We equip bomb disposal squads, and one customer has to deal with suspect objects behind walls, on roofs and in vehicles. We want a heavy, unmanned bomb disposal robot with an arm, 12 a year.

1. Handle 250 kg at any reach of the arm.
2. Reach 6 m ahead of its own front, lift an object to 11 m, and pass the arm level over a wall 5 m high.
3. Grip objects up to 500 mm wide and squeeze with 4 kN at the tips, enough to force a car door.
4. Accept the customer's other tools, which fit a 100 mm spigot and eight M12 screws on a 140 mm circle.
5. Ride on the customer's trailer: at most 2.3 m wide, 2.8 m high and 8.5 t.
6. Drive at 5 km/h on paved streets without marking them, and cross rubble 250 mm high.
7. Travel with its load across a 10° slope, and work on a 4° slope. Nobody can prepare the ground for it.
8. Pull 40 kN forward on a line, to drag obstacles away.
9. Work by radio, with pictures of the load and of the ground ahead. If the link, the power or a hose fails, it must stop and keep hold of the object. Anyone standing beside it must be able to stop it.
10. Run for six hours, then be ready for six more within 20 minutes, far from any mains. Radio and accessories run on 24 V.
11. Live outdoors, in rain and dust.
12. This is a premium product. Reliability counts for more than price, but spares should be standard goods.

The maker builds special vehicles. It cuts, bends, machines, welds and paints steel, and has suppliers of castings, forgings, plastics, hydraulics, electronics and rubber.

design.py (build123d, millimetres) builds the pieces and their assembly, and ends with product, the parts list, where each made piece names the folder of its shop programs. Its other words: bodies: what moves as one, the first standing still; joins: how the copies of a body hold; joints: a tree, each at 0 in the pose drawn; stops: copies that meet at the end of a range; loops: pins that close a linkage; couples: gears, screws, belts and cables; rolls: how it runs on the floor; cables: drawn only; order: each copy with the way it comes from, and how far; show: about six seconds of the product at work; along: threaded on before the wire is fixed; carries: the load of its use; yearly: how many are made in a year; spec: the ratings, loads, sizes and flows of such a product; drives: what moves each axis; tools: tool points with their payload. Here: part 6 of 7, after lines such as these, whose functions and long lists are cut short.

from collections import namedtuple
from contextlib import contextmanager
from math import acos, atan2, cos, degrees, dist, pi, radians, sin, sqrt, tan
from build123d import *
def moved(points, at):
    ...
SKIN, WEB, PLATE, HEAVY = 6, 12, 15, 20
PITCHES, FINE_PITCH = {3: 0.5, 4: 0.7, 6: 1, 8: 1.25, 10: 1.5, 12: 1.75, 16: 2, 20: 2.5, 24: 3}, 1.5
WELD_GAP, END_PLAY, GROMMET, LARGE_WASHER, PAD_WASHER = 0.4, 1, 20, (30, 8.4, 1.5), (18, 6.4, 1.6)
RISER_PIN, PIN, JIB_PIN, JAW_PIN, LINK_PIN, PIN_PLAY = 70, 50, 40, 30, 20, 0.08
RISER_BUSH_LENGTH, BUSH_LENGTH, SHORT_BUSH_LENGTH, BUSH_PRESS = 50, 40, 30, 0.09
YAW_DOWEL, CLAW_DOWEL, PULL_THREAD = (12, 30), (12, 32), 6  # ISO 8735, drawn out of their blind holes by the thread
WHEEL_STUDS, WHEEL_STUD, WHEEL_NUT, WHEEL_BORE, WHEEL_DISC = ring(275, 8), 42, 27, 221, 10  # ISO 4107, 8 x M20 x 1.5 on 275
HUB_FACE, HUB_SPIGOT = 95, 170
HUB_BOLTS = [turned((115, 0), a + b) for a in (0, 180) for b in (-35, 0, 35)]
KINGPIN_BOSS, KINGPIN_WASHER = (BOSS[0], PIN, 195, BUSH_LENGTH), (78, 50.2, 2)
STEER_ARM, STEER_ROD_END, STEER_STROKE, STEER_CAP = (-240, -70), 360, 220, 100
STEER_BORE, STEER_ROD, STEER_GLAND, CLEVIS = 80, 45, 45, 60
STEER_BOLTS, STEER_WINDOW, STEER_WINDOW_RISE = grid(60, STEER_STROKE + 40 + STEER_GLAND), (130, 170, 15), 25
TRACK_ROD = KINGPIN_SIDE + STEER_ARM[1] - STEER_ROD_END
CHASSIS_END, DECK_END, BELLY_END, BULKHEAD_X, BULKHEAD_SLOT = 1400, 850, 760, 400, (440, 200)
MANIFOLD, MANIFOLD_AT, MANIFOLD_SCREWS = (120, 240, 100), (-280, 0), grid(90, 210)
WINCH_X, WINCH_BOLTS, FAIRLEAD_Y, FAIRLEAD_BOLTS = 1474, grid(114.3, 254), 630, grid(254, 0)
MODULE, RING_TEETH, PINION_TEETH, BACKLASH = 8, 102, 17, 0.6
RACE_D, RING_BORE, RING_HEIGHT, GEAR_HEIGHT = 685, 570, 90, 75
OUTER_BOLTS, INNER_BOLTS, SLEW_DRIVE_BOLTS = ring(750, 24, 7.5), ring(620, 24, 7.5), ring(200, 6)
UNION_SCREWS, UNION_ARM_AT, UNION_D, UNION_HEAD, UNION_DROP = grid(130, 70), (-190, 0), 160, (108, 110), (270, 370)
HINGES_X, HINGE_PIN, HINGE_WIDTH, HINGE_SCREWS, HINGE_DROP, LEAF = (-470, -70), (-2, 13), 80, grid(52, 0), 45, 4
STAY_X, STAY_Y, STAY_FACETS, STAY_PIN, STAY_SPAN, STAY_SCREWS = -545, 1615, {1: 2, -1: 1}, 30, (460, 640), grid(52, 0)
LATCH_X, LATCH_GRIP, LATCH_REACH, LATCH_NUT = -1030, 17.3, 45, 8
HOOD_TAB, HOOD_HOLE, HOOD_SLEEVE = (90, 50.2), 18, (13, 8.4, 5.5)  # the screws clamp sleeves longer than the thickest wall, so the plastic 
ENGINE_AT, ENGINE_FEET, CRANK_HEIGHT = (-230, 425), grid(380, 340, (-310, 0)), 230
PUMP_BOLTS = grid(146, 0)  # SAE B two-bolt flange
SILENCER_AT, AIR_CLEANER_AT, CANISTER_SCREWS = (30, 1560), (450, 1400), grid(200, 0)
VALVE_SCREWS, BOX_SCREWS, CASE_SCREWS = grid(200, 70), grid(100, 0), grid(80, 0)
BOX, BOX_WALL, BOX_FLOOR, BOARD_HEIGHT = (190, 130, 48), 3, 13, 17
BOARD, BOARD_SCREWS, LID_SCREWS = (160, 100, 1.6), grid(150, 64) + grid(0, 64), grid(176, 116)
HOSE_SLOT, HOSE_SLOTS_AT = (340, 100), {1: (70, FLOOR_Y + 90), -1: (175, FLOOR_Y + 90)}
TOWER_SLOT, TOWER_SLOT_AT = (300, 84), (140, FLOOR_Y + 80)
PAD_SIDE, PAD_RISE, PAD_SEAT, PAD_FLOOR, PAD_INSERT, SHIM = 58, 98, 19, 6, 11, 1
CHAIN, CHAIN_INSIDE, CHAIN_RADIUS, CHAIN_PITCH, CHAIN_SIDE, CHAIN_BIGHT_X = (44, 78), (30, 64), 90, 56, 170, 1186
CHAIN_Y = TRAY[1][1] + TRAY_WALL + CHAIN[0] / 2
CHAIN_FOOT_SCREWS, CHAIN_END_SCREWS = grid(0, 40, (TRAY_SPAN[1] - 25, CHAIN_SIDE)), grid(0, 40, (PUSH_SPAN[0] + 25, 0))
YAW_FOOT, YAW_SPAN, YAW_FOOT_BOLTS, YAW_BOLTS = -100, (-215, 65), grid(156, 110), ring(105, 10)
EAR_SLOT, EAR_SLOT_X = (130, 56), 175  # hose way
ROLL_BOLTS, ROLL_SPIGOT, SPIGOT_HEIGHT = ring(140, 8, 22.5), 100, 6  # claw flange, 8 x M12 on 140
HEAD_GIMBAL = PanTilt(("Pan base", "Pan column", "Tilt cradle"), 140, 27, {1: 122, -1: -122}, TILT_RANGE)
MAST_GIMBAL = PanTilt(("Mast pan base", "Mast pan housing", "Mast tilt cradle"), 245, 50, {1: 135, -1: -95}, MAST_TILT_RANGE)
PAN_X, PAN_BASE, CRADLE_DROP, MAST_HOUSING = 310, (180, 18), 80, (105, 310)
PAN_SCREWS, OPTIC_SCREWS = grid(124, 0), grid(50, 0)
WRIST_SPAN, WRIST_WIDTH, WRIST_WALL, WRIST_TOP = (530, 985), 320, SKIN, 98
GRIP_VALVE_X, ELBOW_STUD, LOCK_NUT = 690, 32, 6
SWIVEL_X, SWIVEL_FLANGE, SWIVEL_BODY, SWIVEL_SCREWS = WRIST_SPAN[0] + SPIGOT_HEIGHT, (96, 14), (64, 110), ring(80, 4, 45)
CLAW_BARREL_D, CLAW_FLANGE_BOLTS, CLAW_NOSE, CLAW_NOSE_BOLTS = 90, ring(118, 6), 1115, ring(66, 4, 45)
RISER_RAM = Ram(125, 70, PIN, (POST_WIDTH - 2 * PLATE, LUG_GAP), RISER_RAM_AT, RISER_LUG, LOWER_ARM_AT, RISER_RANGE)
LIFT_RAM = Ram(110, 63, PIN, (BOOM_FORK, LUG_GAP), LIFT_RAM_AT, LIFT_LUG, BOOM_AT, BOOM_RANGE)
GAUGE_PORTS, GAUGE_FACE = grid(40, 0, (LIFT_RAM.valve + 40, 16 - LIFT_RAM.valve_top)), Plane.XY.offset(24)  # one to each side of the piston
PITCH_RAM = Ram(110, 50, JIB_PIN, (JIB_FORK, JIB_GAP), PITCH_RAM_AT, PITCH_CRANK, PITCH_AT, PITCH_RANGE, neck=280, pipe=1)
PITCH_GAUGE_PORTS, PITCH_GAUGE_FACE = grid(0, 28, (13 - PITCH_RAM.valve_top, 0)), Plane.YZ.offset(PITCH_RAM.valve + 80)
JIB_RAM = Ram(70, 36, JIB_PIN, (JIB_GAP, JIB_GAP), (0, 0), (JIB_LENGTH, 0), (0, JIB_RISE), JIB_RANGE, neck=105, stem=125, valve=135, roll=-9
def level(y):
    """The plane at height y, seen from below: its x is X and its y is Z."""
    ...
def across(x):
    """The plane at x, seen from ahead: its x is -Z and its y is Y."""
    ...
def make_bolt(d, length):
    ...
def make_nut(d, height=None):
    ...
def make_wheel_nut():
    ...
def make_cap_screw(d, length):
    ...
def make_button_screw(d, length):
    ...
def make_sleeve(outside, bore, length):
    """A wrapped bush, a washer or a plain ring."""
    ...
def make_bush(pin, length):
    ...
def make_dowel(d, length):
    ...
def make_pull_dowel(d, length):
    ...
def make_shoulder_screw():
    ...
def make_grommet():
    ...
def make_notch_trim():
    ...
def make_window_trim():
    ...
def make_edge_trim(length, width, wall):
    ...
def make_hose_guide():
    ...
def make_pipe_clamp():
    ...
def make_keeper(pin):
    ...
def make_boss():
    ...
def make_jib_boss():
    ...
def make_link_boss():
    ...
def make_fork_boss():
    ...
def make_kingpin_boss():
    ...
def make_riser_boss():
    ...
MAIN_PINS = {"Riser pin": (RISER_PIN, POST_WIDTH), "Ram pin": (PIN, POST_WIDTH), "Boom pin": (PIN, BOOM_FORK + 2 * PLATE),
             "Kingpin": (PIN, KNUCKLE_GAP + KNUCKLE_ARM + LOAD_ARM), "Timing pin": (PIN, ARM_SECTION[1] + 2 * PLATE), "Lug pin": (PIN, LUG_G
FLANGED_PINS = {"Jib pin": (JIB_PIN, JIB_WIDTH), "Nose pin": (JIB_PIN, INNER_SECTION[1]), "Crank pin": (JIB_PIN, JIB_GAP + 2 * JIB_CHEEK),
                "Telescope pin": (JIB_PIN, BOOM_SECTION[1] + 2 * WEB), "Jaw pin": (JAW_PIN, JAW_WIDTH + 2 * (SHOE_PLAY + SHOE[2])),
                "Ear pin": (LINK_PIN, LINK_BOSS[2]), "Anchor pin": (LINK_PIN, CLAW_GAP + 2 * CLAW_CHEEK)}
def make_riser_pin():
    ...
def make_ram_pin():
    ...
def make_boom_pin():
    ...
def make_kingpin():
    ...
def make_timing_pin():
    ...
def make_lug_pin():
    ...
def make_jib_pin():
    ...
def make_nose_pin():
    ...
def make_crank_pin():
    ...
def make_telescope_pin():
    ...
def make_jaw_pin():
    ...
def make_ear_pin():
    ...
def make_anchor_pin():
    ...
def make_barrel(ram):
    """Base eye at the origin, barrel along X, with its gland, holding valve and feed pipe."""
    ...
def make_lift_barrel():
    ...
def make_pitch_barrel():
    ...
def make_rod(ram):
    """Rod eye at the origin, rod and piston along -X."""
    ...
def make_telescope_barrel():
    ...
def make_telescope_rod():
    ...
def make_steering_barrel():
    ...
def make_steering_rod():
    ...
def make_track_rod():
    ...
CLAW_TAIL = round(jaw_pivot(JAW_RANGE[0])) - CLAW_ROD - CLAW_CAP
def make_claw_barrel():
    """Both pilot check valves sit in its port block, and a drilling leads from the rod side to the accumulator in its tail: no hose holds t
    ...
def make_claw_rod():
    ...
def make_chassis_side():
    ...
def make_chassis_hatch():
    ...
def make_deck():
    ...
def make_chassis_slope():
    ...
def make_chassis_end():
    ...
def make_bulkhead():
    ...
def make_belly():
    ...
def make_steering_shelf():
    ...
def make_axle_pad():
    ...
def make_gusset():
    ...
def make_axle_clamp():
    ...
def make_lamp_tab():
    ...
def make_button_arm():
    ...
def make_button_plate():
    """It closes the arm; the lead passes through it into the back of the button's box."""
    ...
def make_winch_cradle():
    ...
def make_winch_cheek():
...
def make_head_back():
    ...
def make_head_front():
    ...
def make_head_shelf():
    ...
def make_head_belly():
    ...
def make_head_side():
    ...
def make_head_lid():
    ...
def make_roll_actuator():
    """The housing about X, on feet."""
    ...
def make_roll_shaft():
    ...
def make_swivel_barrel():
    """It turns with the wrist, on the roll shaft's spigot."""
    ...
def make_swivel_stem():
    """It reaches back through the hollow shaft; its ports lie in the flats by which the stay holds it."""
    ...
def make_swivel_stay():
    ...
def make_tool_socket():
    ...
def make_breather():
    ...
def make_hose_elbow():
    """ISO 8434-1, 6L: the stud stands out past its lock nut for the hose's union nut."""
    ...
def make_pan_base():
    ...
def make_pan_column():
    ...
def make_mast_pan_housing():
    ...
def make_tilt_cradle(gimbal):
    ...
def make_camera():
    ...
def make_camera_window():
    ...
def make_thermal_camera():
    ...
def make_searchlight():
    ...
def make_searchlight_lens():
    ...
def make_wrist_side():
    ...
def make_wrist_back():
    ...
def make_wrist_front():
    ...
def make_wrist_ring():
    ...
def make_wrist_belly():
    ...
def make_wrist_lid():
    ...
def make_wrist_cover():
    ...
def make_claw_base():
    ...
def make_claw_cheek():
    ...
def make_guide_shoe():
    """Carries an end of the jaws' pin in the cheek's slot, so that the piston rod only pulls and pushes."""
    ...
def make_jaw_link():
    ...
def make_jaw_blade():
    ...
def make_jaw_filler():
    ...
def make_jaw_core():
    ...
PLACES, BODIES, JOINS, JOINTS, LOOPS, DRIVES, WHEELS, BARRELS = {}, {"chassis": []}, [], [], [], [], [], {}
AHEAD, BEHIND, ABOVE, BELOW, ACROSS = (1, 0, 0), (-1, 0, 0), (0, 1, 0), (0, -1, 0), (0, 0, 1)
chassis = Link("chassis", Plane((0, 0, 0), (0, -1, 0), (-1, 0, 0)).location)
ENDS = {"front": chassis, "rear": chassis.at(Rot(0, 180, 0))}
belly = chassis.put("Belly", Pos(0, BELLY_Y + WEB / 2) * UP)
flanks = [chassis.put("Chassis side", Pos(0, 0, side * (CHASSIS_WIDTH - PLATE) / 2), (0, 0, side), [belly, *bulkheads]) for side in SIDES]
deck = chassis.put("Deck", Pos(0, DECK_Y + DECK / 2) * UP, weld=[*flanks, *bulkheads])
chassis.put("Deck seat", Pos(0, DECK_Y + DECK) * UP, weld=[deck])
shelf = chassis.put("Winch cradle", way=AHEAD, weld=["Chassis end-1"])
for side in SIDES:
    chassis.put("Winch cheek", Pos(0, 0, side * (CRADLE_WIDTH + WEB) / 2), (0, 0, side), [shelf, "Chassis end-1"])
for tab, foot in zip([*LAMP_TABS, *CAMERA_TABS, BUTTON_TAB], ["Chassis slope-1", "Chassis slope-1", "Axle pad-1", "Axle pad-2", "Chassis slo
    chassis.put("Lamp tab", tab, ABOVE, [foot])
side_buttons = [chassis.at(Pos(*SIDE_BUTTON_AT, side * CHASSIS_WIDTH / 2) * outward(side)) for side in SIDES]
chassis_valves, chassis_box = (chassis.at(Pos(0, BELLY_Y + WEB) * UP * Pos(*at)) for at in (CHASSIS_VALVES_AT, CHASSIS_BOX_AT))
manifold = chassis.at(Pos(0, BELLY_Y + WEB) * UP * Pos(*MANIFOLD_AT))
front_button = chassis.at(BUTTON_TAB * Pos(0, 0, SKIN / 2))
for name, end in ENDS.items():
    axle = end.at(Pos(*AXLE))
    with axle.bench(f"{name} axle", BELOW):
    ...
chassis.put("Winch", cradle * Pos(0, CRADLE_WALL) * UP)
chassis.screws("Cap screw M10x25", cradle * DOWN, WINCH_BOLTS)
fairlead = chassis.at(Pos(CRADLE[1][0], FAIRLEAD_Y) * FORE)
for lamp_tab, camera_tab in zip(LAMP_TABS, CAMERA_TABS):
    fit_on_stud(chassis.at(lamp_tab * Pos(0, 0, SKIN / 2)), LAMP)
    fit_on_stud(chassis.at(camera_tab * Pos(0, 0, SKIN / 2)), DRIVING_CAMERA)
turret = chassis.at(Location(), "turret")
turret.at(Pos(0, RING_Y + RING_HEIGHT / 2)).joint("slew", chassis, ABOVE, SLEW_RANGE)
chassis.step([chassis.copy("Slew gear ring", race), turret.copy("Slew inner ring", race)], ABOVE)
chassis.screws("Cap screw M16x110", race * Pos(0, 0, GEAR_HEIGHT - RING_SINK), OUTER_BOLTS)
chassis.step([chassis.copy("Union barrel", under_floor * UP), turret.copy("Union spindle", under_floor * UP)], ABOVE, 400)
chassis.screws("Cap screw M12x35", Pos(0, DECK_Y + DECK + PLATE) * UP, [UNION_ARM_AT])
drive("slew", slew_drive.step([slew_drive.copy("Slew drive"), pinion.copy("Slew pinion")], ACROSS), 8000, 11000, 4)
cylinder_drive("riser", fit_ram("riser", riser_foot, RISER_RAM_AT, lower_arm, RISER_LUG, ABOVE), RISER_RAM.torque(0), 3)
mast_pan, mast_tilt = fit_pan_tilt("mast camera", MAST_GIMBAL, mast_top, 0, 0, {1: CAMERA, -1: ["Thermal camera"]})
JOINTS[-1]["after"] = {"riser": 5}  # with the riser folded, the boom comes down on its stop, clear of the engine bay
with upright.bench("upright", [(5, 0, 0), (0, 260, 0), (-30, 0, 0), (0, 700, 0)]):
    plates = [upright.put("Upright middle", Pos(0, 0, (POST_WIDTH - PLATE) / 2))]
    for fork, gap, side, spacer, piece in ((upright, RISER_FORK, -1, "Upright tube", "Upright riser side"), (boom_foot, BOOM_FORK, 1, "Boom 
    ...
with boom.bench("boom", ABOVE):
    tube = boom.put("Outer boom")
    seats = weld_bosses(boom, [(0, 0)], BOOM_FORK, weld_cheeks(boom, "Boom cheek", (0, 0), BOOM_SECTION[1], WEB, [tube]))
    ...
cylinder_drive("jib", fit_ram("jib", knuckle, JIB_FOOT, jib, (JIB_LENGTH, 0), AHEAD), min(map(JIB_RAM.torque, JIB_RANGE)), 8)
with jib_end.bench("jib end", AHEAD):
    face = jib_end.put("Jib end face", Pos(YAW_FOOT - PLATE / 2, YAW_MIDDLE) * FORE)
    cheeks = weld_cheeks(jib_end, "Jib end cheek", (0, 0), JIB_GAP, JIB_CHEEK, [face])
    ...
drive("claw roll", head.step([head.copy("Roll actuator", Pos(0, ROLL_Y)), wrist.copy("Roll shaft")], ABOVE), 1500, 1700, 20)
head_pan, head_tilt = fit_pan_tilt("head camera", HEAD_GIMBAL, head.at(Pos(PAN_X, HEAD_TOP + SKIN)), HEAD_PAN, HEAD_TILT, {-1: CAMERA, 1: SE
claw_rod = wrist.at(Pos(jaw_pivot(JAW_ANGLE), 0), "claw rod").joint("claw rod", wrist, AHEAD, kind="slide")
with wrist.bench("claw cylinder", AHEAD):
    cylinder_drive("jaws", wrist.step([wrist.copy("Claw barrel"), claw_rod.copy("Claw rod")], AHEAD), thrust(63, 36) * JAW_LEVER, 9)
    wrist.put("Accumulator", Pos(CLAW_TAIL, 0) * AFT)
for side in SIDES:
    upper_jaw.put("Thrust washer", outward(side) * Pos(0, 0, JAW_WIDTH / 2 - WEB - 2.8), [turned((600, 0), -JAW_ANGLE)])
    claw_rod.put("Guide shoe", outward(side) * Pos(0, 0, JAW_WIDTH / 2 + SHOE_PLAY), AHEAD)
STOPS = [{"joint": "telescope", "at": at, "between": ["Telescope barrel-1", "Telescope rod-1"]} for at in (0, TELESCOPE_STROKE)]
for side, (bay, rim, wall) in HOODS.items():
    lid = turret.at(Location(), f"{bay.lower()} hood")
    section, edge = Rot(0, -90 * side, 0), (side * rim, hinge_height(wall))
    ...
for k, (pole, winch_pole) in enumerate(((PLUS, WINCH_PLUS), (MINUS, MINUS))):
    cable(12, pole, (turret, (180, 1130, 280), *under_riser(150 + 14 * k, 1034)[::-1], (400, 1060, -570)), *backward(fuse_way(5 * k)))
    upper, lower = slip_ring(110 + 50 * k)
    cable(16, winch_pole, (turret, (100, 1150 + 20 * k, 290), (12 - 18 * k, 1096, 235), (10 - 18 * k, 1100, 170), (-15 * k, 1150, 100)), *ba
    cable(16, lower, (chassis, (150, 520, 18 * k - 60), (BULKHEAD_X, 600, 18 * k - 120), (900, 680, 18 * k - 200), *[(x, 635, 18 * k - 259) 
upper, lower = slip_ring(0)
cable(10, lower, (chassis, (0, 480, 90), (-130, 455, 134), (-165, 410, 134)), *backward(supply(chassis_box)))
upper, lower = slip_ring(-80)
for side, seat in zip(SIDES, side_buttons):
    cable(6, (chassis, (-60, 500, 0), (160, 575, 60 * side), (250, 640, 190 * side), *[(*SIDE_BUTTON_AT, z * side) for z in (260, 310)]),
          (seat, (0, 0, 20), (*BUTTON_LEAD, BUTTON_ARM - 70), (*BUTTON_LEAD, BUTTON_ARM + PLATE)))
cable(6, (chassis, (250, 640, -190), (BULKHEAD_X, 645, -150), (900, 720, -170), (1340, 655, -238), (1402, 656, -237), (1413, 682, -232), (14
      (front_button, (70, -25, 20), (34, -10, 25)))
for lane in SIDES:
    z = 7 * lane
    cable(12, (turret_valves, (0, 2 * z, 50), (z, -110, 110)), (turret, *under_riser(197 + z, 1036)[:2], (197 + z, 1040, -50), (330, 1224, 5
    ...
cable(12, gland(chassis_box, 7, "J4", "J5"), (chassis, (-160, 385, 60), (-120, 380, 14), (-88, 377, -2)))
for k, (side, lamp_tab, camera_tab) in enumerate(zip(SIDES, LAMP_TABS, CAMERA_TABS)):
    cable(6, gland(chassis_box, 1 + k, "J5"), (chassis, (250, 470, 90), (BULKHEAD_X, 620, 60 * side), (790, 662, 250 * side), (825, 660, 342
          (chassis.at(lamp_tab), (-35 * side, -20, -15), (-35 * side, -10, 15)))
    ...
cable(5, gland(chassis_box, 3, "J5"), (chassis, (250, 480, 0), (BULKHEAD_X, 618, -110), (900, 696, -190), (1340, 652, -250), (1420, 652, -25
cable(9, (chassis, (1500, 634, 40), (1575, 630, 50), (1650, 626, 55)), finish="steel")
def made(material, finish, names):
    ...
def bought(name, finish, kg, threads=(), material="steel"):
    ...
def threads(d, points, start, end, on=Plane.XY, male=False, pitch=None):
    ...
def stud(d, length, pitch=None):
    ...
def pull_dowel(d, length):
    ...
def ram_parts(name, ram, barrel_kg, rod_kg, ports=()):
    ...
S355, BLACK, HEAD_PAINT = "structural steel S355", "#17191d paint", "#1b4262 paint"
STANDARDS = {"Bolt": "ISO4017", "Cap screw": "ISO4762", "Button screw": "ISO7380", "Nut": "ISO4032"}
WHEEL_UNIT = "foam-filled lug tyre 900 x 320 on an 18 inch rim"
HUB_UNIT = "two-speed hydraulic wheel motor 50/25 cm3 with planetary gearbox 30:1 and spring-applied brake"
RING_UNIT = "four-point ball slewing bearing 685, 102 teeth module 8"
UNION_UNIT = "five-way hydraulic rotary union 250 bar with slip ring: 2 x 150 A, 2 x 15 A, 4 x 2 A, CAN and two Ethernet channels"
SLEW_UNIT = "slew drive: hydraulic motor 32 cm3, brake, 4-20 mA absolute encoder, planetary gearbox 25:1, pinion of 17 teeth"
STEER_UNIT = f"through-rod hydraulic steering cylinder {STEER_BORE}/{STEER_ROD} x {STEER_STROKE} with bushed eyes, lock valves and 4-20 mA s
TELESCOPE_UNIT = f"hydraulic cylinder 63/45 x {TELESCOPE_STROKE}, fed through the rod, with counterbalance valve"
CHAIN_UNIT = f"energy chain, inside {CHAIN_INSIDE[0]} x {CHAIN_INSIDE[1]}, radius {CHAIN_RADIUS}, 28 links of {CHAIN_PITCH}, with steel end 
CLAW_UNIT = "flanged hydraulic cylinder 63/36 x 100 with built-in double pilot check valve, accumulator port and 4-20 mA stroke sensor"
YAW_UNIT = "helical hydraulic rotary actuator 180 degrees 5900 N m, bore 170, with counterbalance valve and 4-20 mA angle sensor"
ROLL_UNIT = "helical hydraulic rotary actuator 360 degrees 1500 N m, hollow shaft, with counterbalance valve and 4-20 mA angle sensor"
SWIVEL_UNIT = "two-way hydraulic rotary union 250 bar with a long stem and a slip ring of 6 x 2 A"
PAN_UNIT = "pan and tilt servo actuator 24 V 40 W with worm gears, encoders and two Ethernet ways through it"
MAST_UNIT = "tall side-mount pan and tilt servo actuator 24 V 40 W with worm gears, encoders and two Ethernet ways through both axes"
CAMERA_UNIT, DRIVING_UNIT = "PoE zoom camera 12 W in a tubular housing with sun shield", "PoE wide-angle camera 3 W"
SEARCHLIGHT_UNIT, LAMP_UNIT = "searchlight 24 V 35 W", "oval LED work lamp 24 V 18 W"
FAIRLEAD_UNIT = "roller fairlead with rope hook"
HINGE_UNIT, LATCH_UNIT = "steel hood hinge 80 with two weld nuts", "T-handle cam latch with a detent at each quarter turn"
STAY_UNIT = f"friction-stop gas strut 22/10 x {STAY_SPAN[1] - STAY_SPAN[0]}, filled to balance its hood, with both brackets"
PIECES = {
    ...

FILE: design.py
    **made(S355, BLACK, "Jib knuckle, Jib knuckle tube, Jib end cheek, Jib end face, Head belly, Head shelf, Head front, Head back, Head ear, Swivel stay, Claw base, Claw cheek, Jaw link"),
    **made(S355, HEAD_PAINT, "Jib bar, Jib top web, Jib bottom web, Head side, Head lid, Wrist side, Wrist back, Wrist belly, Wrist lid"),
    **made(S355, "#b9bcc0 paint", "Wrist front, Wrist ring"),
    **made("stainless steel 304", "stainless steel", "Pad shim, Yaw shim, Heat shield, Mast cover"),
    **made("stainless steel 304", "polished stainless steel", "Wrist cover"),
    **made("wear steel 450 HB", "#66809c paint", "Jaw blade, Jaw filler, Jaw core"),
    **made("alloy steel 42CrMo4", "steel", ", ".join(MAIN_PINS)),
    **made("alloy steel 42CrMo4", "zinc steel", ", ".join(FLANGED_PINS)),
    **made("FR4", "green", "Driver board"),
    **{name: {"bought": f"{STANDARDS[kind]} {size}"} for name in PLACES for kind, _, size in [name.rpartition(" ")] if kind in STANDARDS},
    "Dowel": {"bought": "ISO2338 10x70"},
    "Yaw dowel": pull_dowel(*YAW_DOWEL),
    "Claw dowel": pull_dowel(*CLAW_DOWEL),
    "Washer 12": bought("large washer ISO 7093, 13 x 37 x 3", "zinc steel", 0.022),
    "Washer 8": bought("mudguard washer 8.4 x 30 x 1.5", "blackened steel", 0.008),
    "Hood sleeve": bought(f"steel spacer 8.4 x 13 x {HOOD_SLEEVE[2]}", "zinc steel", 0.003),
    "Hood knob": bought("mushroom knob 28 with M8 stud", "aluminium", 0.035, stud(8, STUD), "aluminium"),
    "Hinge leaf": bought(HINGE_UNIT, BLACK, 0.19),
    "Hinge flap": bought(HINGE_UNIT, BLACK, 0.22, threads(8, HINGE_SCREWS, 0, WEB, FLAP_FACE)),
    "Stay bracket": bought(STAY_UNIT, "zinc steel", 0.12, threads(8, STAY_SCREWS, 0, WEB)),
    "Stay barrel": bought(STAY_UNIT, BLACK, 0.4),
    "Stay rod": bought(STAY_UNIT, "chrome", 0.17),
    "Latch housing": bought(LATCH_UNIT, BLACK, 0.03, stud(16, LATCH_GRIP - 0.1, FINE_PITCH)),
    "Latch handle": bought(LATCH_UNIT, BLACK, 0.16, threads(6, [(0, 0)], -LATCH_GRIP - LEAF, 12 - LATCH_GRIP - LEAF)),
    "Latch nut": bought("thin nut M16 x 1.5", "zinc steel", 0.02, threads(16, [(0, 0)], 0, LATCH_NUT, pitch=FINE_PITCH)),
    "Latch cam": bought(f"latch cam {LATCH_REACH} for an 8 mm square", "zinc steel", 0.03),
    "Tower trim": bought("rubber edge trim for 15 mm plate, as a ring", "black rubber", 0.06, material="rubber EPDM"),
    "Ear trim": bought("rubber edge trim for 15 mm plate, as a small ring", "black rubber", 0.03, material="rubber EPDM"),
    "Bulkhead trim": bought("rubber edge trim for 12 mm plate, as a ring", "black rubber", 0.09, material="rubber EPDM"),
    "Window trim": bought("rubber edge trim for 15 mm plate, as a square ring", "black rubber", 0.04, material="rubber EPDM"),
    "Notch trim": bought("rubber edge trim for 20 mm plate", "black rubber", 0.02, material="rubber EPDM"),
    "Washer 6": bought("large washer ISO 7093, 6.4 x 18 x 1.6", "zinc steel", 0.003),
    "Pad insert": bought("knurled flanged steel insert M8 x 8.5", "zinc steel", 0.006, threads(8, [(0, 0)], 0, PAD_FLOOR + 2.5)),
    "Kingpin washer": bought("bronze thrust washer 50 x 78 x 2", "bronze", 0.04, material="bronze"),
    "Edge trim": bought("rubber edge trim for 6 mm plate, as a ring", "black rubber", 0.06, material="rubber EPDM"),
    "Hose guide": bought("rubber-lined hose guide 130 x 60 with a two-hole foot", BLACK, 0.45),
    "Grommet": bought("grommet 14 x 20 for 6 mm plate", "black rubber", 0.004, material="rubber EPDM"),
    "Shoulder screw": bought(f"shoulder screw ISO 7379, 20 x {CLEVIS}, M16", "blackened steel", 0.25, stud(16, 22)),
    "Thrust washer": bought("bronze thrust washer 30 x 70 x 2.8", "bronze", 0.075, material="bronze"),
    "Keeper": bought("forged keeper eye pin 12 x 85", "zinc steel", 0.14),
    "Long keeper": bought("forged keeper eye pin 12 x 120", "zinc steel", 0.17),
    "Bush 70": bought("wrapped composite bush ISO 3547, 70 x 75 x 50", "bronze", 0.22, material="bronze"),
    "Bush 50": bought("wrapped composite bush ISO 3547, 50 x 55 x 40", "bronze", 0.13, material="bronze"),
    "Bush 40": bought("wrapped composite bush ISO 3547, 40 x 44 x 30", "bronze", 0.062, material="bronze"),
    "Bush 30": bought("wrapped composite bush ISO 3547, 30 x 34 x 12", "bronze", 0.018, material="bronze"),
    "Bush 20": bought("wrapped composite bush ISO 3547, 20 x 23 x 30", "bronze", 0.024, material="bronze"),
    "Tyre": bought(WHEEL_UNIT, "#2e2c2b rubber", 115, material="rubber"),
    "Rim": bought(WHEEL_UNIT, BLACK, 27),
    "Wheel motor": bought(HUB_UNIT, BLACK, 36, threads(16, HUB_BOLTS, 0, 24)),
    "Wheel hub": bought(HUB_UNIT, BLACK, 36, threads(20, WHEEL_STUDS, HUB_FACE, HUB_FACE + WHEEL_STUD, male=True, pitch=FINE_PITCH)),
    "Steering barrel": bought(STEER_UNIT, BLACK, 10, threads(12, [(y, x) for x, y in STEER_BOLTS], 0, -22, level(-STEER_CAP / 2))),
    "Steering rod": bought(STEER_UNIT, "chrome", 11),
    "Track rod": bought(f"track rod {TRACK_ROD} with two forged clevises for 20 mm pins", "zinc steel", 2.3),
    "Wheel nut": bought("wheel nut M20 x 1.5 with captive washer 46, ISO 4107", "zinc steel", 0.14, threads(20, [(0, 0)], 0, WHEEL_NUT, pitch=FINE_PITCH)),

    "Winch": bought("electric recovery winch 24 V 2500 W, 40 kN", "#a9adb0 paint", 32, threads(10, WINCH_BOLTS, 0, 22)),
    "Fairlead": bought(FAIRLEAD_UNIT, "zinc steel", 5),
    "Hook": bought(FAIRLEAD_UNIT, "#b3202c paint", 0.6),
    "Slew gear ring": bought(RING_UNIT, "blackened steel", 84),
    "Slew inner ring": bought(RING_UNIT, "blackened steel", 72, threads(16, INNER_BOLTS, RING_HEIGHT, RING_HEIGHT - 36)),
    "Union barrel": bought(UNION_UNIT, BLACK, 26),
    "Union spindle": bought(UNION_UNIT, "steel", 23, threads(10, UNION_SCREWS, 0, -20)),
    "Slew drive": bought(SLEW_UNIT, BLACK, 42),
    "Slew pinion": bought(SLEW_UNIT, "steel", 12),
    **ram_parts("Riser", RISER_RAM, 38, 29),
    **ram_parts("Lift", LIFT_RAM, 42, 32, threads(12, GAUGE_PORTS, 0, -14, GAUGE_FACE, pitch=FINE_PITCH)),
    **ram_parts("Pitch", PITCH_RAM, 21, 18, threads(12, PITCH_GAUGE_PORTS, 0, -14, PITCH_GAUGE_FACE, pitch=FINE_PITCH)),
    **ram_parts("Jib", JIB_RAM, 13, 9),
    "Telescope barrel": bought(TELESCOPE_UNIT, BLACK, 26),
    "Telescope rod": bought(TELESCOPE_UNIT, "chrome", 26),
    "Drag chain": bought(CHAIN_UNIT, "black plastic", 1.9, threads(6, moved(CHAIN_FOOT_SCREWS, (0, -CHAIN_SIDE)), 0, -7, level(CHAIN_Y - CHAIN[0] / 2)), "PA6-GF30"),
    "Drag chain end": bought(CHAIN_UNIT, "black plastic", 0.4, material="PA6-GF30"),
    "Pipe clamp": bought("rubber-lined clamp for four lines", "zinc steel", 0.07),
    "Pressure sensor": bought("CAN pressure sensor 400 bar, 24 V, M12 x 1.5", "stainless steel", 0.09, stud(12, 12, FINE_PITCH)),
    "Claw barrel": bought(CLAW_UNIT, "#2c5272 paint", 7, threads(10, CLAW_NOSE_BOLTS, 0, -24, across(CLAW_NOSE)) + threads(16, [(0, 0)], 0, 14, across(CLAW_TAIL), pitch=FINE_PITCH)),
    "Claw rod": bought(CLAW_UNIT, "chrome", 2.2),
    "Yaw actuator": bought(YAW_UNIT, BLACK, 46, threads(16, YAW_FOOT_BOLTS, 0, 30, across(YAW_FOOT))),
    "Yaw shaft": bought(YAW_UNIT, "steel", 16, threads(12, YAW_BOLTS, 0, 20, level(YAW_HALF)) + threads(12, YAW_BOLTS, 0, -20, level(-YAW_HALF))),
    "Roll actuator": bought(ROLL_UNIT, BLACK, 20),
    "Roll shaft": bought(ROLL_UNIT, "blackened steel", 11, threads(12, ROLL_BOLTS, 0, -22, across(WRIST_SPAN[0])) + threads(6, SWIVEL_SCREWS, 0, -14, across(SWIVEL_X))),
    "Swivel barrel": bought(SWIVEL_UNIT, "zinc steel", 2.1),
    "Swivel stem": bought(SWIVEL_UNIT, "steel", 2.7),
    "Engine": bought("four-cylinder diesel engine 1.5 l, 33 kW at 2800 rpm, on rubber mounts, with fan, stop solenoid, starter and 24 V 60 A alternator", "#4b5a66 paint", 135,
                     threads(12, moved(PUMP_BOLTS, (0, CRANK_HEIGHT)), 0, -26, across(0))),
    "Pumps": bought("tandem pump, SAE B, 210 bar: variable closed-circuit 40 cm3 with charge pump, power limiter and full-stroke solenoid, gear 11 cm3 with relief valve", "#55585c paint", 26),
    "Cooler": bought("radiator 35 kW with oil cooler 12 kW, fan shroud and sealing frame", "aluminium", 18, material="aluminium"),
    "Battery": bought("starter battery 24 V 50 Ah with main fuse and hold-down", "black plastic", 26, material="PP"),
    "Isolator": bought("battery isolator 24 V 250 A", "#c0281e plastic", 0.45, threads(8, CASE_SCREWS, 0, 18), "PA6-GF30"),
    "Winch breaker": bought("thermal circuit breaker 24 V 125 A, surface mount, reset by hand", "black plastic", 0.25, threads(8, CASE_SCREWS, 0, 18), "PA6-GF30"),
    "Earth lug": bought("tinned cable lug DIN 46235, 70 mm2, M10", "zinc steel", 0.06, material="copper"),
    "Emergency pump": bought("electric emergency pump 24 V 1500 W", "#55585c paint", 13),
    "Silencer": bought("exhaust silencer 140 x 360", "steel", 5, threads(8, CANISTER_SCREWS, 0, 18)),
    "Air cleaner": bought("air cleaner 160 x 300", BLACK, 2.5, threads(8, CANISTER_SCREWS, 0, 18)),
    "Tank head": bought("weld-in steel tank head with filler, float gauge, breather, return and suction pipe", "steel", 1.4, material="mild steel S235"),
    "Tank drain": bought("weld-in steel boss with drain plug G1/2", "steel", 0.09, material="mild steel S235"),
    "Valve block": bought("five-section proportional valve block 24 V, 210 bar", "aluminium", 7, threads(8, VALVE_SCREWS, 0, 18)),
    "Traction manifold": bought("traction manifold 120 l/min, 350 bar: three flow divider-combiners with a 24 V bypass valve, flushing valve", "zinc steel", 19,
                                threads(8, MANIFOLD_SCREWS, 0, 18)),
    "Grip valve": bought("valve block with two pressure-reducing valves", "aluminium", 1.7, threads(8, CASE_SCREWS, 0, 18)),
    "Control box": bought("die-cast enclosure 190 x 130, IP67, with eight cable glands for 5 to 13 mm and their plugs", "grey paint", 0.9, threads(8, BOX_SCREWS, 0, BOX_FLOOR - 2)
                          + threads(3, BOARD_SCREWS, BOARD_HEIGHT, BOARD_HEIGHT - 9) + threads(4, LID_SCREWS, BOX[2], BOX[2] - 12), "aluminium"),
    "Control box lid": bought("enclosure lid 190 x 130 with gasket", "grey paint", 0.2, material="aluminium"),
    "Radio": bought("data and video radio 24 V 30 W with control computer, Ethernet, CAN and watchdog contact", "grey paint", 1.4, threads(8, CASE_SCREWS, 0, 18), "aluminium"),
    "Network switch": bought("eight-port PoE Ethernet switch 24 V 50 W, IP67, M12", "grey paint", 0.9, threads(8, CASE_SCREWS, 0, 18), "aluminium"),
    "Safety relay": bought("two-channel safety relay 24 V 50 A with a second circuit for the stow switches, in a fuse and terminal box with twelve cable glands", "#d8b21c paint", 1.9, threads(8, CASE_SCREWS, 0, 18), "aluminium"),
    "Stop button": bought("emergency stop button, two contacts, in its box", "#c0281e plastic", 0.2, stud(8, STUD), "PC"),
    "Aerial": bought("whip aerial 900 MHz and 2.4 GHz", "black plastic", 0.15, stud(8, STUD)),
    "Inclinometer": bought("CAN inclinometer 24 V", "black plastic", 0.15, material="aluminium"),
    "Length sensor": bought("CAN draw-wire sensor 2.5 m, 24 V", "black plastic", 0.6, material="aluminium"),
    "Stow switch": bought("inductive safety sensor 24 V, two outputs, range 15 mm", "#d8b21c plastic", 0.08, material="PBT-GF30"),
    "Tool socket": bought("accessory socket 24 V with cap", "black plastic", 0.06, stud(12, 20), "aluminium"),
    "Breather": bought("breather plug M12", "stainless steel", 0.1, stud(12, 20)),
    "Hose elbow": bought("bulkhead elbow ISO 8434-1, 6L, M12 x 1.5", "zinc steel", 0.09, stud(12, ELBOW_STUD, FINE_PITCH)),
    "Lock nut": bought("bulkhead lock nut M12 x 1.5", "zinc steel", 0.008, threads(12, [(0, 0)], 0, LOCK_NUT, pitch=FINE_PITCH)),
    "Accumulator": bought("diaphragm accumulator 0.16 l, 250 bar, charged to 100, M16 x 1.5", BLACK, 1, stud(16, 12, FINE_PITCH)),
    "Pan base": bought(PAN_UNIT, BLACK, 1.3, material="aluminium"),
    "Pan column": bought(PAN_UNIT, "#d9d8d2 paint", 2.2, material="aluminium"),
    "Tilt cradle": bought(PAN_UNIT, "#d9d8d2 paint", 0.5, material="aluminium"),
    "Mast pan base": bought(MAST_UNIT, BLACK, 1.3, material="aluminium"),
    "Mast pan housing": bought(MAST_UNIT, "#e6e6e4 paint", 4.5, material="aluminium"),
    "Mast tilt cradle": bought(MAST_UNIT, "#e6e6e4 paint", 0.6, material="aluminium"),
    "Camera": bought(CAMERA_UNIT, "#cfcdc4 paint", 3, threads(6, OPTIC_SCREWS, 0, -14, level(-CRADLE_DROP)), "aluminium"),
    "Camera window": bought(CAMERA_UNIT, "#07080c plastic", 0.09, material="glass"),
    "Thermal camera": bought("PoE thermal camera 4 W on a foot", "#4a4d52 paint", 0.7, threads(6, OPTIC_SCREWS, 0, -14, level(-CRADLE_DROP)), "aluminium"),
    "Searchlight": bought(SEARCHLIGHT_UNIT, "#4a4d52 paint", 1.8, threads(6, OPTIC_SCREWS, 0, -14, level(-CRADLE_DROP)), "aluminium"),
    "Searchlight lens": bought(SEARCHLIGHT_UNIT, "#f4f2e4 plastic", 0.6, material="glass"),
    "Work lamp": bought(LAMP_UNIT, BLACK, 0.35, stud(8, STUD), "aluminium"),
    "Work lamp lens": bought(LAMP_UNIT, "#fffbe8 plastic", 0.04, material="glass"),
    "Driving camera": bought(DRIVING_UNIT, "#d9d8d2 paint", 0.3, stud(8, STUD), "aluminium"),
    "Driving camera lens": bought(DRIVING_UNIT, "#07080c plastic", 0.01, material="glass"),
}


def copies(name, piece):
    return [place * piece for place in PLACES[name]]


if __name__ == "__main__":
    assembly = Compound(children=[
        *copies("Belly", make_belly()),  # Belly
        *copies("Bulkhead", make_bulkhead()),  # Bulkhead
        *copies("Chassis side", make_chassis_side()),  # Chassis side
        *copies("Deck", make_deck()),  # Deck
        *copies("Deck seat", make_deck_seat()),  # Deck seat
        *copies("Steering shelf", make_steering_shelf()),  # Steering shelf
        *copies("Chassis end", make_chassis_end()),  # Chassis end
        *copies("Chassis slope", make_chassis_slope()),  # Chassis slope
        *copies("Axle pad", make_axle_pad()),  # Axle pad
        *copies("Gusset", make_gusset()),  # Gusset
        *copies("Winch cradle", make_winch_cradle()),  # Winch cradle
        *copies("Winch cheek", make_winch_cheek()),  # Winch cheek
        *copies("Lamp tab", make_lamp_tab()),  # Lamp tab
        *copies("Button arm", make_button_arm()),  # Button arm
        *copies("Button plate", make_button_plate()),  # Button plate
        *copies("Valve block", make_valve_block()),  # Valve block
        *copies("Traction manifold", make_traction_manifold()),  # Traction manifold
        *copies("Cap screw M8x20", make_cap_screw(8, 20)),  # Cap screw M8x20
        *copies("Control box", make_control_box()),  # Control box
        *copies("Driver board", make_driver_board()),  # Driver board
        *copies("Cap screw M3x8", make_cap_screw(3, 8)),  # Cap screw M3x8
        *copies("Control box lid", make_control_box_lid()),  # Control box lid
        *copies("Cap screw M4x12", make_cap_screw(4, 12)),  # Cap screw M4x12
        *copies("Bulkhead trim", make_edge_trim(*BULKHEAD_SLOT, WEB)),  # Bulkhead trim
        *copies("Window trim", make_window_trim()),  # Window trim
        *copies("Chassis hatch", make_chassis_hatch()),  # Chassis hatch
        *copies("Button screw M8x16", make_button_screw(8, 16)),  # Button screw M8x16
        *copies("Axle beam", make_axle_beam()),  # Axle beam
        *copies("Axle yoke", make_axle_yoke()),  # Axle yoke
        *copies("Axle cap", make_axle_cap()),  # Axle cap
        *copies("Axle stop", make_axle_stop()),  # Axle stop
        *copies("Axle spacer", make_axle_spacer()),  # Axle spacer
        *copies("Kingpin boss", make_kingpin_boss()),  # Kingpin boss
        *copies("Boss", make_boss()),  # Boss
        *copies("Bush 50", make_bush(PIN, BUSH_LENGTH)),  # Bush 50
        *copies("Bolt M20x220", make_bolt(20, 220)),  # Bolt M20x220
        *copies("Axle clamp", make_axle_clamp()),  # Axle clamp
        *copies("Nut M20", make_nut(20)),  # Nut M20
        *copies("Steering barrel", make_steering_barrel()),  # Steering barrel
        *copies("Steering rod", make_steering_rod()),  # Steering rod
        *copies("Bolt M12x30", make_bolt(12, 30)),  # Bolt M12x30
        *copies("Knuckle disc", make_knuckle_disc()),  # Knuckle disc
        *copies("Steering arm", make_steering_arm()),  # Steering arm
        *copies("Knuckle arm", make_knuckle_arm()),  # Knuckle arm
        *copies("Wheel motor", make_wheel_motor()),  # Wheel motor
        *copies("Wheel hub", make_wheel_hub()),  # Wheel hub
        *copies("Cap screw M16x40", make_cap_screw(16, 40)),  # Cap screw M16x40
        *copies("Cap screw M16x50", make_cap_screw(16, 50)),  # Cap screw M16x50
        *copies("Kingpin washer", make_sleeve(*KINGPIN_WASHER)),  # Kingpin washer
        *copies("Kingpin", make_kingpin()),  # Kingpin
        *copies("Keeper", make_keeper(PIN)),  # Keeper
        *copies("Cap screw M10x35", make_cap_screw(10, 35)),  # Cap screw M10x35
        *copies("Track rod", make_track_rod()),  # Track rod
        *copies("Shoulder screw", make_shoulder_screw()),  # Shoulder screw
        *copies("Nut M16", make_nut(16)),  # Nut M16
        *copies("Rim", make_rim()),  # Rim
        *copies("Tyre", make_tyre()),  # Tyre
        *copies("Wheel nut", make_wheel_nut()),  # Wheel nut
        *copies("Winch", make_winch()),  # Winch
        *copies("Cap screw M10x25", make_cap_screw(10, 25)),  # Cap screw M10x25
        *copies("Fairlead", make_fairlead()),  # Fairlead
        *copies("Hook", make_hook()),  # Hook
        *copies("Cap screw M10x16", make_cap_screw(10, 16)),  # Cap screw M10x16
        *copies("Work lamp", make_work_lamp()),  # Work lamp
        *copies("Work lamp lens", make_work_lamp_lens()),  # Work lamp lens
        *copies("Nut M8", make_nut(8)),  # Nut M8
        *copies("Driving camera", make_driving_camera()),  # Driving camera
        *copies("Driving camera lens", make_driving_camera_lens()),  # Driving camera lens
        *copies("Slew gear ring", make_slew_gear_ring()),  # Slew gear ring
        *copies("Slew inner ring", make_slew_inner_ring()),  # Slew inner ring
        *copies("Cap screw M16x110", make_cap_screw(16, 110)),  # Cap screw M16x110
        *copies("Union barrel", make_union_barrel()),  # Union barrel
        *copies("Union spindle", make_union_spindle()),  # Union spindle
        *copies("Cap screw M16x80", make_cap_screw(16, 80)),  # Cap screw M16x80
        *copies("Turret floor", make_turret_floor()),  # Turret floor
        *copies("Turret seat", make_turret_seat()),  # Turret seat
        *copies("Pinion guard", make_pinion_guard()),  # Pinion guard
        *copies("Turret back", make_turret_back()),  # Turret back
        *copies("Tower", make_tower()),  # Tower
        *copies("Fork boss", make_fork_boss()),  # Fork boss
        *copies("Boom stop", make_boom_stop()),  # Boom stop
        *copies("Engine bay wall", make_engine_bay_wall()),  # Engine bay wall
        *copies("Hood tab", make_hood_tab()),  # Hood tab
        *copies("Tank bay wall", make_tank_bay_wall()),  # Tank bay wall
        *copies("Edge trim", make_edge_trim(*HOSE_SLOT, SKIN)),  # Edge trim
        *copies("Tower trim", make_edge_trim(*TOWER_SLOT, PLATE)),  # Tower trim
        *copies("Slew drive", make_slew_drive()),  # Slew drive
        *copies("Slew pinion", make_slew_pinion()),  # Slew pinion
        *copies("Cap screw M12x35", make_cap_screw(12, 35)),  # Cap screw M12x35
        *copies("Counterweight slab", make_counterweight_slab()),  # Counterweight slab
        *copies("Counterweight step", make_counterweight_step()),  # Counterweight step
        *copies("Counterweight tail", make_counterweight_tail()),  # Counterweight tail
        *copies("Bolt M24x240", make_bolt(24, 240)),  # Bolt M24x240
        *copies("Nut M24", make_nut(24)),  # Nut M24
        *copies("Stop button", make_stop_button()),  # Stop button
        *copies("Inclinometer", make_inclinometer()),  # Inclinometer
        *copies("Cap screw M6x10", make_cap_screw(6, 10)),  # Cap screw M6x10
        *copies("Engine", make_engine()),  # Engine
        *copies("Pumps", make_pumps()),  # Pumps
        *copies("Cooler", make_cooler()),  # Cooler
        *copies("Battery", make_battery()),  # Battery
        *copies("Emergency pump", make_emergency_pump()),  # Emergency pump
        *copies("Heat shield", make_heat_shield()),  # Heat shield
        *copies("Silencer", make_silencer()),  # Silencer
        *copies("Cap screw M8x16", make_cap_screw(8, 16)),  # Cap screw M8x16
        *copies("Air cleaner", make_air_cleaner()),  # Air cleaner
        *copies("Isolator", make_isolator()),  # Isolator
        *copies("Winch breaker", make_winch_breaker()),  # Winch breaker
        *copies("Earth lug", make_earth_lug()),  # Earth lug
        *copies("Radio", make_radio()),  # Radio
        *copies("Network switch", make_network_switch()),  # Network switch
        *copies("Safety relay", make_safety_relay()),  # Safety relay
        *copies("Riser barrel", make_barrel(RISER_RAM)),  # Riser barrel
        *copies("Riser rod", make_rod(RISER_RAM)),  # Riser rod
        *copies("Ram pin", make_ram_pin()),  # Ram pin
        *copies("Riser pin", make_riser_pin()),  # Riser pin
        *copies("Long keeper", make_keeper(RISER_PIN)),  # Long keeper
        *copies("Link web", make_link_web()),  # Link web
        *copies("Link bar", make_link_bar()),  # Link bar
        *copies("Riser boss", make_riser_boss()),  # Riser boss
        *copies("Bush 70", make_bush(RISER_PIN, RISER_BUSH_LENGTH)),  # Bush 70
        *copies("Riser tube", make_riser_tube()),  # Riser tube
        *copies("Arm cheek", make_arm_cheek()),  # Arm cheek
        *copies("Lower crank", make_lower_crank()),  # Lower crank
        *copies("Ram lug", make_ram_lug()),  # Ram lug
        *copies("Hose guide", make_hose_guide()),  # Hose guide
        *copies("Lug pin", make_lug_pin()),  # Lug pin
        *copies("Timing web", make_timing_web()),  # Timing web
        *copies("Timing plate", make_timing_plate()),  # Timing plate
        *copies("Timing pin", make_timing_pin()),  # Timing pin
        *copies("Upper crank", make_upper_crank()),  # Upper crank
        *copies("Post face", make_post_face()),  # Post face
        *copies("Post side", make_post_side()),  # Post side
        *copies("Post visor", make_post_visor()),  # Post visor
        *copies("Mast stay", make_mast_stay()),  # Mast stay
        *copies("Mast", make_mast()),  # Mast
        *copies("Mast shelf", make_mast_shelf()),  # Mast shelf
        *copies("Mast cover", make_mast_cover()),  # Mast cover
        *copies("Grommet", make_grommet()),  # Grommet
        *copies("Pan base", make_pan_base()),  # Pan base
        *copies("Pan column", make_pan_column()),  # Pan column
        *copies("Tilt cradle", make_tilt_cradle(HEAD_GIMBAL)),  # Tilt cradle
        *copies("Mast pan base", make_pan_base()),  # Mast pan base
        *copies("Mast pan housing", make_mast_pan_housing()),  # Mast pan housing
        *copies("Mast tilt cradle", make_tilt_cradle(MAST_GIMBAL)),  # Mast tilt cradle
        *copies("Camera", make_camera()),  # Camera
        *copies("Camera window", make_camera_window()),  # Camera window
        *copies("Button screw M6x16", make_button_screw(6, 16)),  # Button screw M6x16
        *copies("Thermal camera", make_thermal_camera()),  # Thermal camera
        *copies("Cap screw M6x25", make_cap_screw(6, 25)),  # Cap screw M6x25
        *copies("Upright middle", make_upright_middle()),  # Upright middle
        *copies("Upright tube", make_upright_tube()),  # Upright tube
        *copies("Upright riser side", make_upright_riser_side()),  # Upright riser side
        *copies("Boom fork tube", make_boom_fork_tube()),  # Boom fork tube
        *copies("Upright boom side", make_upright_boom_side()),  # Upright boom side
        *copies("Upright back", make_upright_back()),  # Upright back
        *copies("Lift barrel", make_lift_barrel()),  # Lift barrel
        *copies("Lift rod", make_rod(LIFT_RAM)),  # Lift rod
        *copies("Pressure sensor", make_pressure_sensor()),  # Pressure sensor
        *copies("Boom pin", make_boom_pin()),  # Boom pin
        *copies("Outer boom", make_outer_boom()),  # Outer boom
        *copies("Boom cheek", make_boom_cheek()),  # Boom cheek
        *copies("Boom collar", make_boom_collar()),  # Boom collar
        *copies("Boom saddle", make_boom_saddle()),  # Boom saddle
        *copies("Boom rest", make_boom_rest()),  # Boom rest
        *copies("Boom rest foot", make_boom_rest_foot()),  # Boom rest foot
        *copies("Hose tray", make_hose_tray()),  # Hose tray
        *copies("Pipe clamp", make_pipe_clamp()),  # Pipe clamp
        *copies("Inner boom", make_inner_boom()),  # Inner boom
        *copies("Inner boom end", make_inner_boom_end()),  # Inner boom end
        *copies("Nose cheek", make_nose_cheek()),  # Nose cheek
        *copies("Nose doubler", make_nose_doubler()),  # Nose doubler
        *copies("Push tube stay", make_push_tube_stay()),  # Push tube stay
        *copies("Push tube", make_push_tube()),  # Push tube
        *copies("Chain pad", make_chain_pad()),  # Chain pad
        *copies("Telescope barrel", make_telescope_barrel()),  # Telescope barrel
        *copies("Telescope rod", make_telescope_rod()),  # Telescope rod
        *copies("Cap screw M12x30", make_cap_screw(12, 30)),  # Cap screw M12x30
        *copies("Pitch barrel", make_pitch_barrel()),  # Pitch barrel
        *copies("Pitch rod", make_rod(PITCH_RAM)),  # Pitch rod
        *copies("Nose pin", make_nose_pin()),  # Nose pin
        *copies("Button screw M6x12", make_button_screw(6, 12)),  # Button screw M6x12
        *copies("Pad shim", make_pad_shim()),  # Pad shim
        *copies("Rear pad", make_rear_pad()),  # Rear pad
        *copies("Washer 6", make_sleeve(*PAD_WASHER)),  # Washer 6
        *copies("Telescope pin", make_telescope_pin()),  # Telescope pin
        *copies("Drag chain", make_drag_chain()),  # Drag chain
        *copies("Drag chain end", make_drag_chain_end()),  # Drag chain end
        *copies("Mouth pad", make_mouth_pad()),  # Mouth pad
        *copies("Pad insert", make_pad_insert()),  # Pad insert
        *copies("Length sensor", make_length_sensor()),  # Length sensor
        *copies("Stow switch", make_stow_switch()),  # Stow switch
        *copies("Jib knuckle tube", make_jib_knuckle_tube()),  # Jib knuckle tube
        *copies("Jib knuckle", make_jib_knuckle()),  # Jib knuckle
        *copies("Jib boss", make_jib_boss()),  # Jib boss
        *copies("Bush 40", make_bush(JIB_PIN, SHORT_BUSH_LENGTH)),  # Bush 40
        *copies("Jib pin", make_jib_pin()),  # Jib pin
        *copies("Crank pin", make_crank_pin()),  # Crank pin
        *copies("Jib barrel", make_barrel(JIB_RAM)),  # Jib barrel
        *copies("Jib rod", make_rod(JIB_RAM)),  # Jib rod
        *copies("Jib end face", make_jib_end_face()),  # Jib end face
        *copies("Jib end cheek", make_jib_end_cheek()),  # Jib end cheek
        *copies("Yaw actuator", make_yaw_actuator()),  # Yaw actuator
        *copies("Yaw shaft", make_yaw_shaft()),  # Yaw shaft
        *copies("Jib bottom web", make_jib_bottom_web()),  # Jib bottom web
        *copies("Jib bar", make_jib_bar()),  # Jib bar
        *copies("Jib top web", make_jib_top_web()),  # Jib top web
        *copies("Head back", make_head_back()),  # Head back
        *copies("Head ear", make_head_ear()),  # Head ear
        *copies("Head shelf", make_head_shelf()),  # Head shelf
        *copies("Head front", make_head_front()),  # Head front
        *copies("Head belly", make_head_belly()),  # Head belly
        *copies("Ear trim", make_edge_trim(*EAR_SLOT, PLATE)),  # Ear trim
        *copies("Notch trim", make_notch_trim()),  # Notch trim
        *copies("Cap screw M8x30", make_cap_screw(8, 30)),  # Cap screw M8x30
        *copies("Yaw shim", make_yaw_shim()),  # Yaw shim
        *copies("Yaw dowel", make_pull_dowel(*YAW_DOWEL)),  # Yaw dowel
        *copies("Roll actuator", make_roll_actuator()),  # Roll actuator
        *copies("Roll shaft", make_roll_shaft()),  # Roll shaft
        *copies("Swivel stay", make_swivel_stay()),  # Swivel stay
        *copies("Swivel stem", make_swivel_stem()),  # Swivel stem
        *copies("Swivel barrel", make_swivel_barrel()),  # Swivel barrel
        *copies("Head side", make_head_side()),  # Head side
        *copies("Washer 12", make_sleeve(37, 13, 3)),  # Washer 12
        *copies("Tool socket", make_tool_socket()),  # Tool socket
        *copies("Breather", make_breather()),  # Breather
        *copies("Nut M12", make_nut(12)),  # Nut M12
        *copies("Head lid", make_head_lid()),  # Head lid
        *copies("Searchlight", make_searchlight()),  # Searchlight
        *copies("Searchlight lens", make_searchlight_lens()),  # Searchlight lens
        *copies("Wrist belly", make_wrist_belly()),  # Wrist belly
        *copies("Wrist back", make_wrist_back()),  # Wrist back
        *copies("Wrist front", make_wrist_front()),  # Wrist front
        *copies("Wrist side", make_wrist_side()),  # Wrist side
        *copies("Wrist ring", make_wrist_ring()),  # Wrist ring
        *copies("Cap screw M12x45", make_cap_screw(12, 45)),  # Cap screw M12x45
        *copies("Grip valve", make_grip_valve()),  # Grip valve
        *copies("Wrist cover", make_wrist_cover()),  # Wrist cover
        *copies("Button screw M6x8", make_button_screw(6, 8)),  # Button screw M6x8
        *copies("Hose elbow", make_hose_elbow()),  # Hose elbow
        *copies("Lock nut", make_nut(12, LOCK_NUT)),  # Lock nut
        *copies("Accumulator", make_accumulator()),  # Accumulator
        *copies("Wrist lid", make_wrist_lid()),  # Wrist lid
        *copies("Claw barrel", make_claw_barrel()),  # Claw barrel
        *copies("Claw rod", make_claw_rod()),  # Claw rod
        *copies("Claw base", make_claw_base()),  # Claw base
        *copies("Claw dowel", make_pull_dowel(*CLAW_DOWEL)),  # Claw dowel
        *copies("Claw cheek", make_claw_cheek()),  # Claw cheek
        *copies("Jaw link", make_jaw_link()),  # Jaw link
        *copies("Link boss", make_link_boss()),  # Link boss
        *copies("Bush 20", make_bush(LINK_PIN, SHORT_BUSH_LENGTH)),  # Bush 20
        *copies("Anchor pin", make_anchor_pin()),  # Anchor pin
        *copies("Jaw blade", make_jaw_blade()),  # Jaw blade
        *copies("Bush 30", make_bush(JAW_PIN, WEB)),  # Bush 30
        *copies("Jaw filler", make_jaw_filler()),  # Jaw filler
        *copies("Jaw core", make_jaw_core()),  # Jaw core
        *copies("Dowel", make_dowel(10, 70)),  # Dowel
        *copies("Button screw M10x80", make_button_screw(10, 80)),  # Button screw M10x80
        *copies("Nut M10", make_nut(10)),  # Nut M10
        *copies("Ear pin", make_ear_pin()),  # Ear pin
        *copies("Thrust washer", make_sleeve(70, JAW_PIN, 2.8)),  # Thrust washer
        *copies("Guide shoe", make_guide_shoe()),  # Guide shoe
        *copies("Jaw pin", make_jaw_pin()),  # Jaw pin
        *copies("Tank back", make_tank_back()),  # Tank back
        *copies("Tank shell", make_tank_shell()),  # Tank shell
        *copies("Tank end", make_tank_end()),  # Tank end
        *copies("Tank head", make_tank_head()),  # Tank head
        *copies("Tank drain", make_tank_drain()),  # Tank drain

        *copies("Hinge leaf", make_hinge_leaf()),  # Hinge leaf
        *copies("Hinge flap", make_hinge_flap()),  # Hinge flap
        *copies("Stay bracket", make_stay_bracket()),  # Stay bracket
        *copies("Stay barrel", make_stay_barrel()),  # Stay barrel
        *copies("Stay rod", make_stay_rod()),  # Stay rod
        *copies("Latch housing", make_latch_housing()),  # Latch housing
        *copies("Latch handle", make_latch_handle()),  # Latch handle
        *copies("Latch nut", make_nut(16, LATCH_NUT)),  # Latch nut
        *copies("Latch cam", make_latch_cam()),  # Latch cam
        *copies("Engine hood", make_engine_hood()),  # Engine hood
        *copies("Hood sleeve", make_sleeve(*HOOD_SLEEVE)),  # Hood sleeve
        *copies("Hood knob", make_hood_knob()),  # Hood knob
        *copies("Washer 8", make_sleeve(*LARGE_WASHER)),  # Washer 8
        *copies("Button screw M8x20", make_button_screw(8, 20)),  # Button screw M8x20
        *copies("Tank hood", make_tank_hood()),  # Tank hood
        *copies("Aerial", make_aerial()),  # Aerial
    ])

product = {
    "name": "Heavy bomb disposal robot with telescopic arm",
    "yearly": 12,
    "pieces": PIECES,
    "bodies": BODIES,
    # Screws are of class 10.9, and all but the wheel nuts go in with medium thread locker, which is not listed as a join
    # Plain dowels are m6 in reamed H7 holes, and drawn at their nominal size
    "joins": JOINS,
    "joints": JOINTS,
    "loops": LOOPS,
    "stops": STOPS,
    "couples": [{"follows": "slew pinion", "drive": "slew", "ratio": RING_TEETH / PINION_TEETH, "between": ["Slew pinion-1", "Slew gear ring-1"]}],
    "rolls": {"along": chassis.way(AHEAD), "wheels": WHEELS},
    "drives": DRIVES,
    # Speed: it is stowed while the boom lies on its stop and the telescope is in. Only then do the two stow switches, through the safety relay, feed
    #   the travel pump's full-stroke solenoid. In every other pose the pump stays at an eighth of its stroke, 0.2 m/s, and a dead stop lifts the
    #   centre of mass by 2 mm at most. Stowed with its load it tips at 0.6 g; the brakes give 0.42.
    # Slope: 12 degrees stowed, where it tips at 24; 5 degrees in every other pose, where it tips at 8 at the least, and at 7 with 1.25 times the load.
    # Load: the pressures of the lift cylinder and of the pitch cylinder each give it, with the inclinometers and the length sensor, and the greater
    #   figure counts; on the boom's stop, the pitch cylinder's alone. Pressing down is limited like lifting.
    # Beyond the slope or the rating only moves that lessen the tipping moment are passed: the telescope comes in before the boom comes down.
    # The controller keeps the links apart: the head camera pans past 30 degrees only while the claw is rolled by 20 at most, and the other way round;
    #   the jib goes below -25 only with the pitch above -80; the boom goes below -13 only with the riser above 5.
    "tools": [{"on": "Claw rod-1", "at": claw_rod.point(250, 0, 0), "payload_kg": 250}],
    "carries": [{"on": ["Claw rod-1"], "newtons": 2450}],
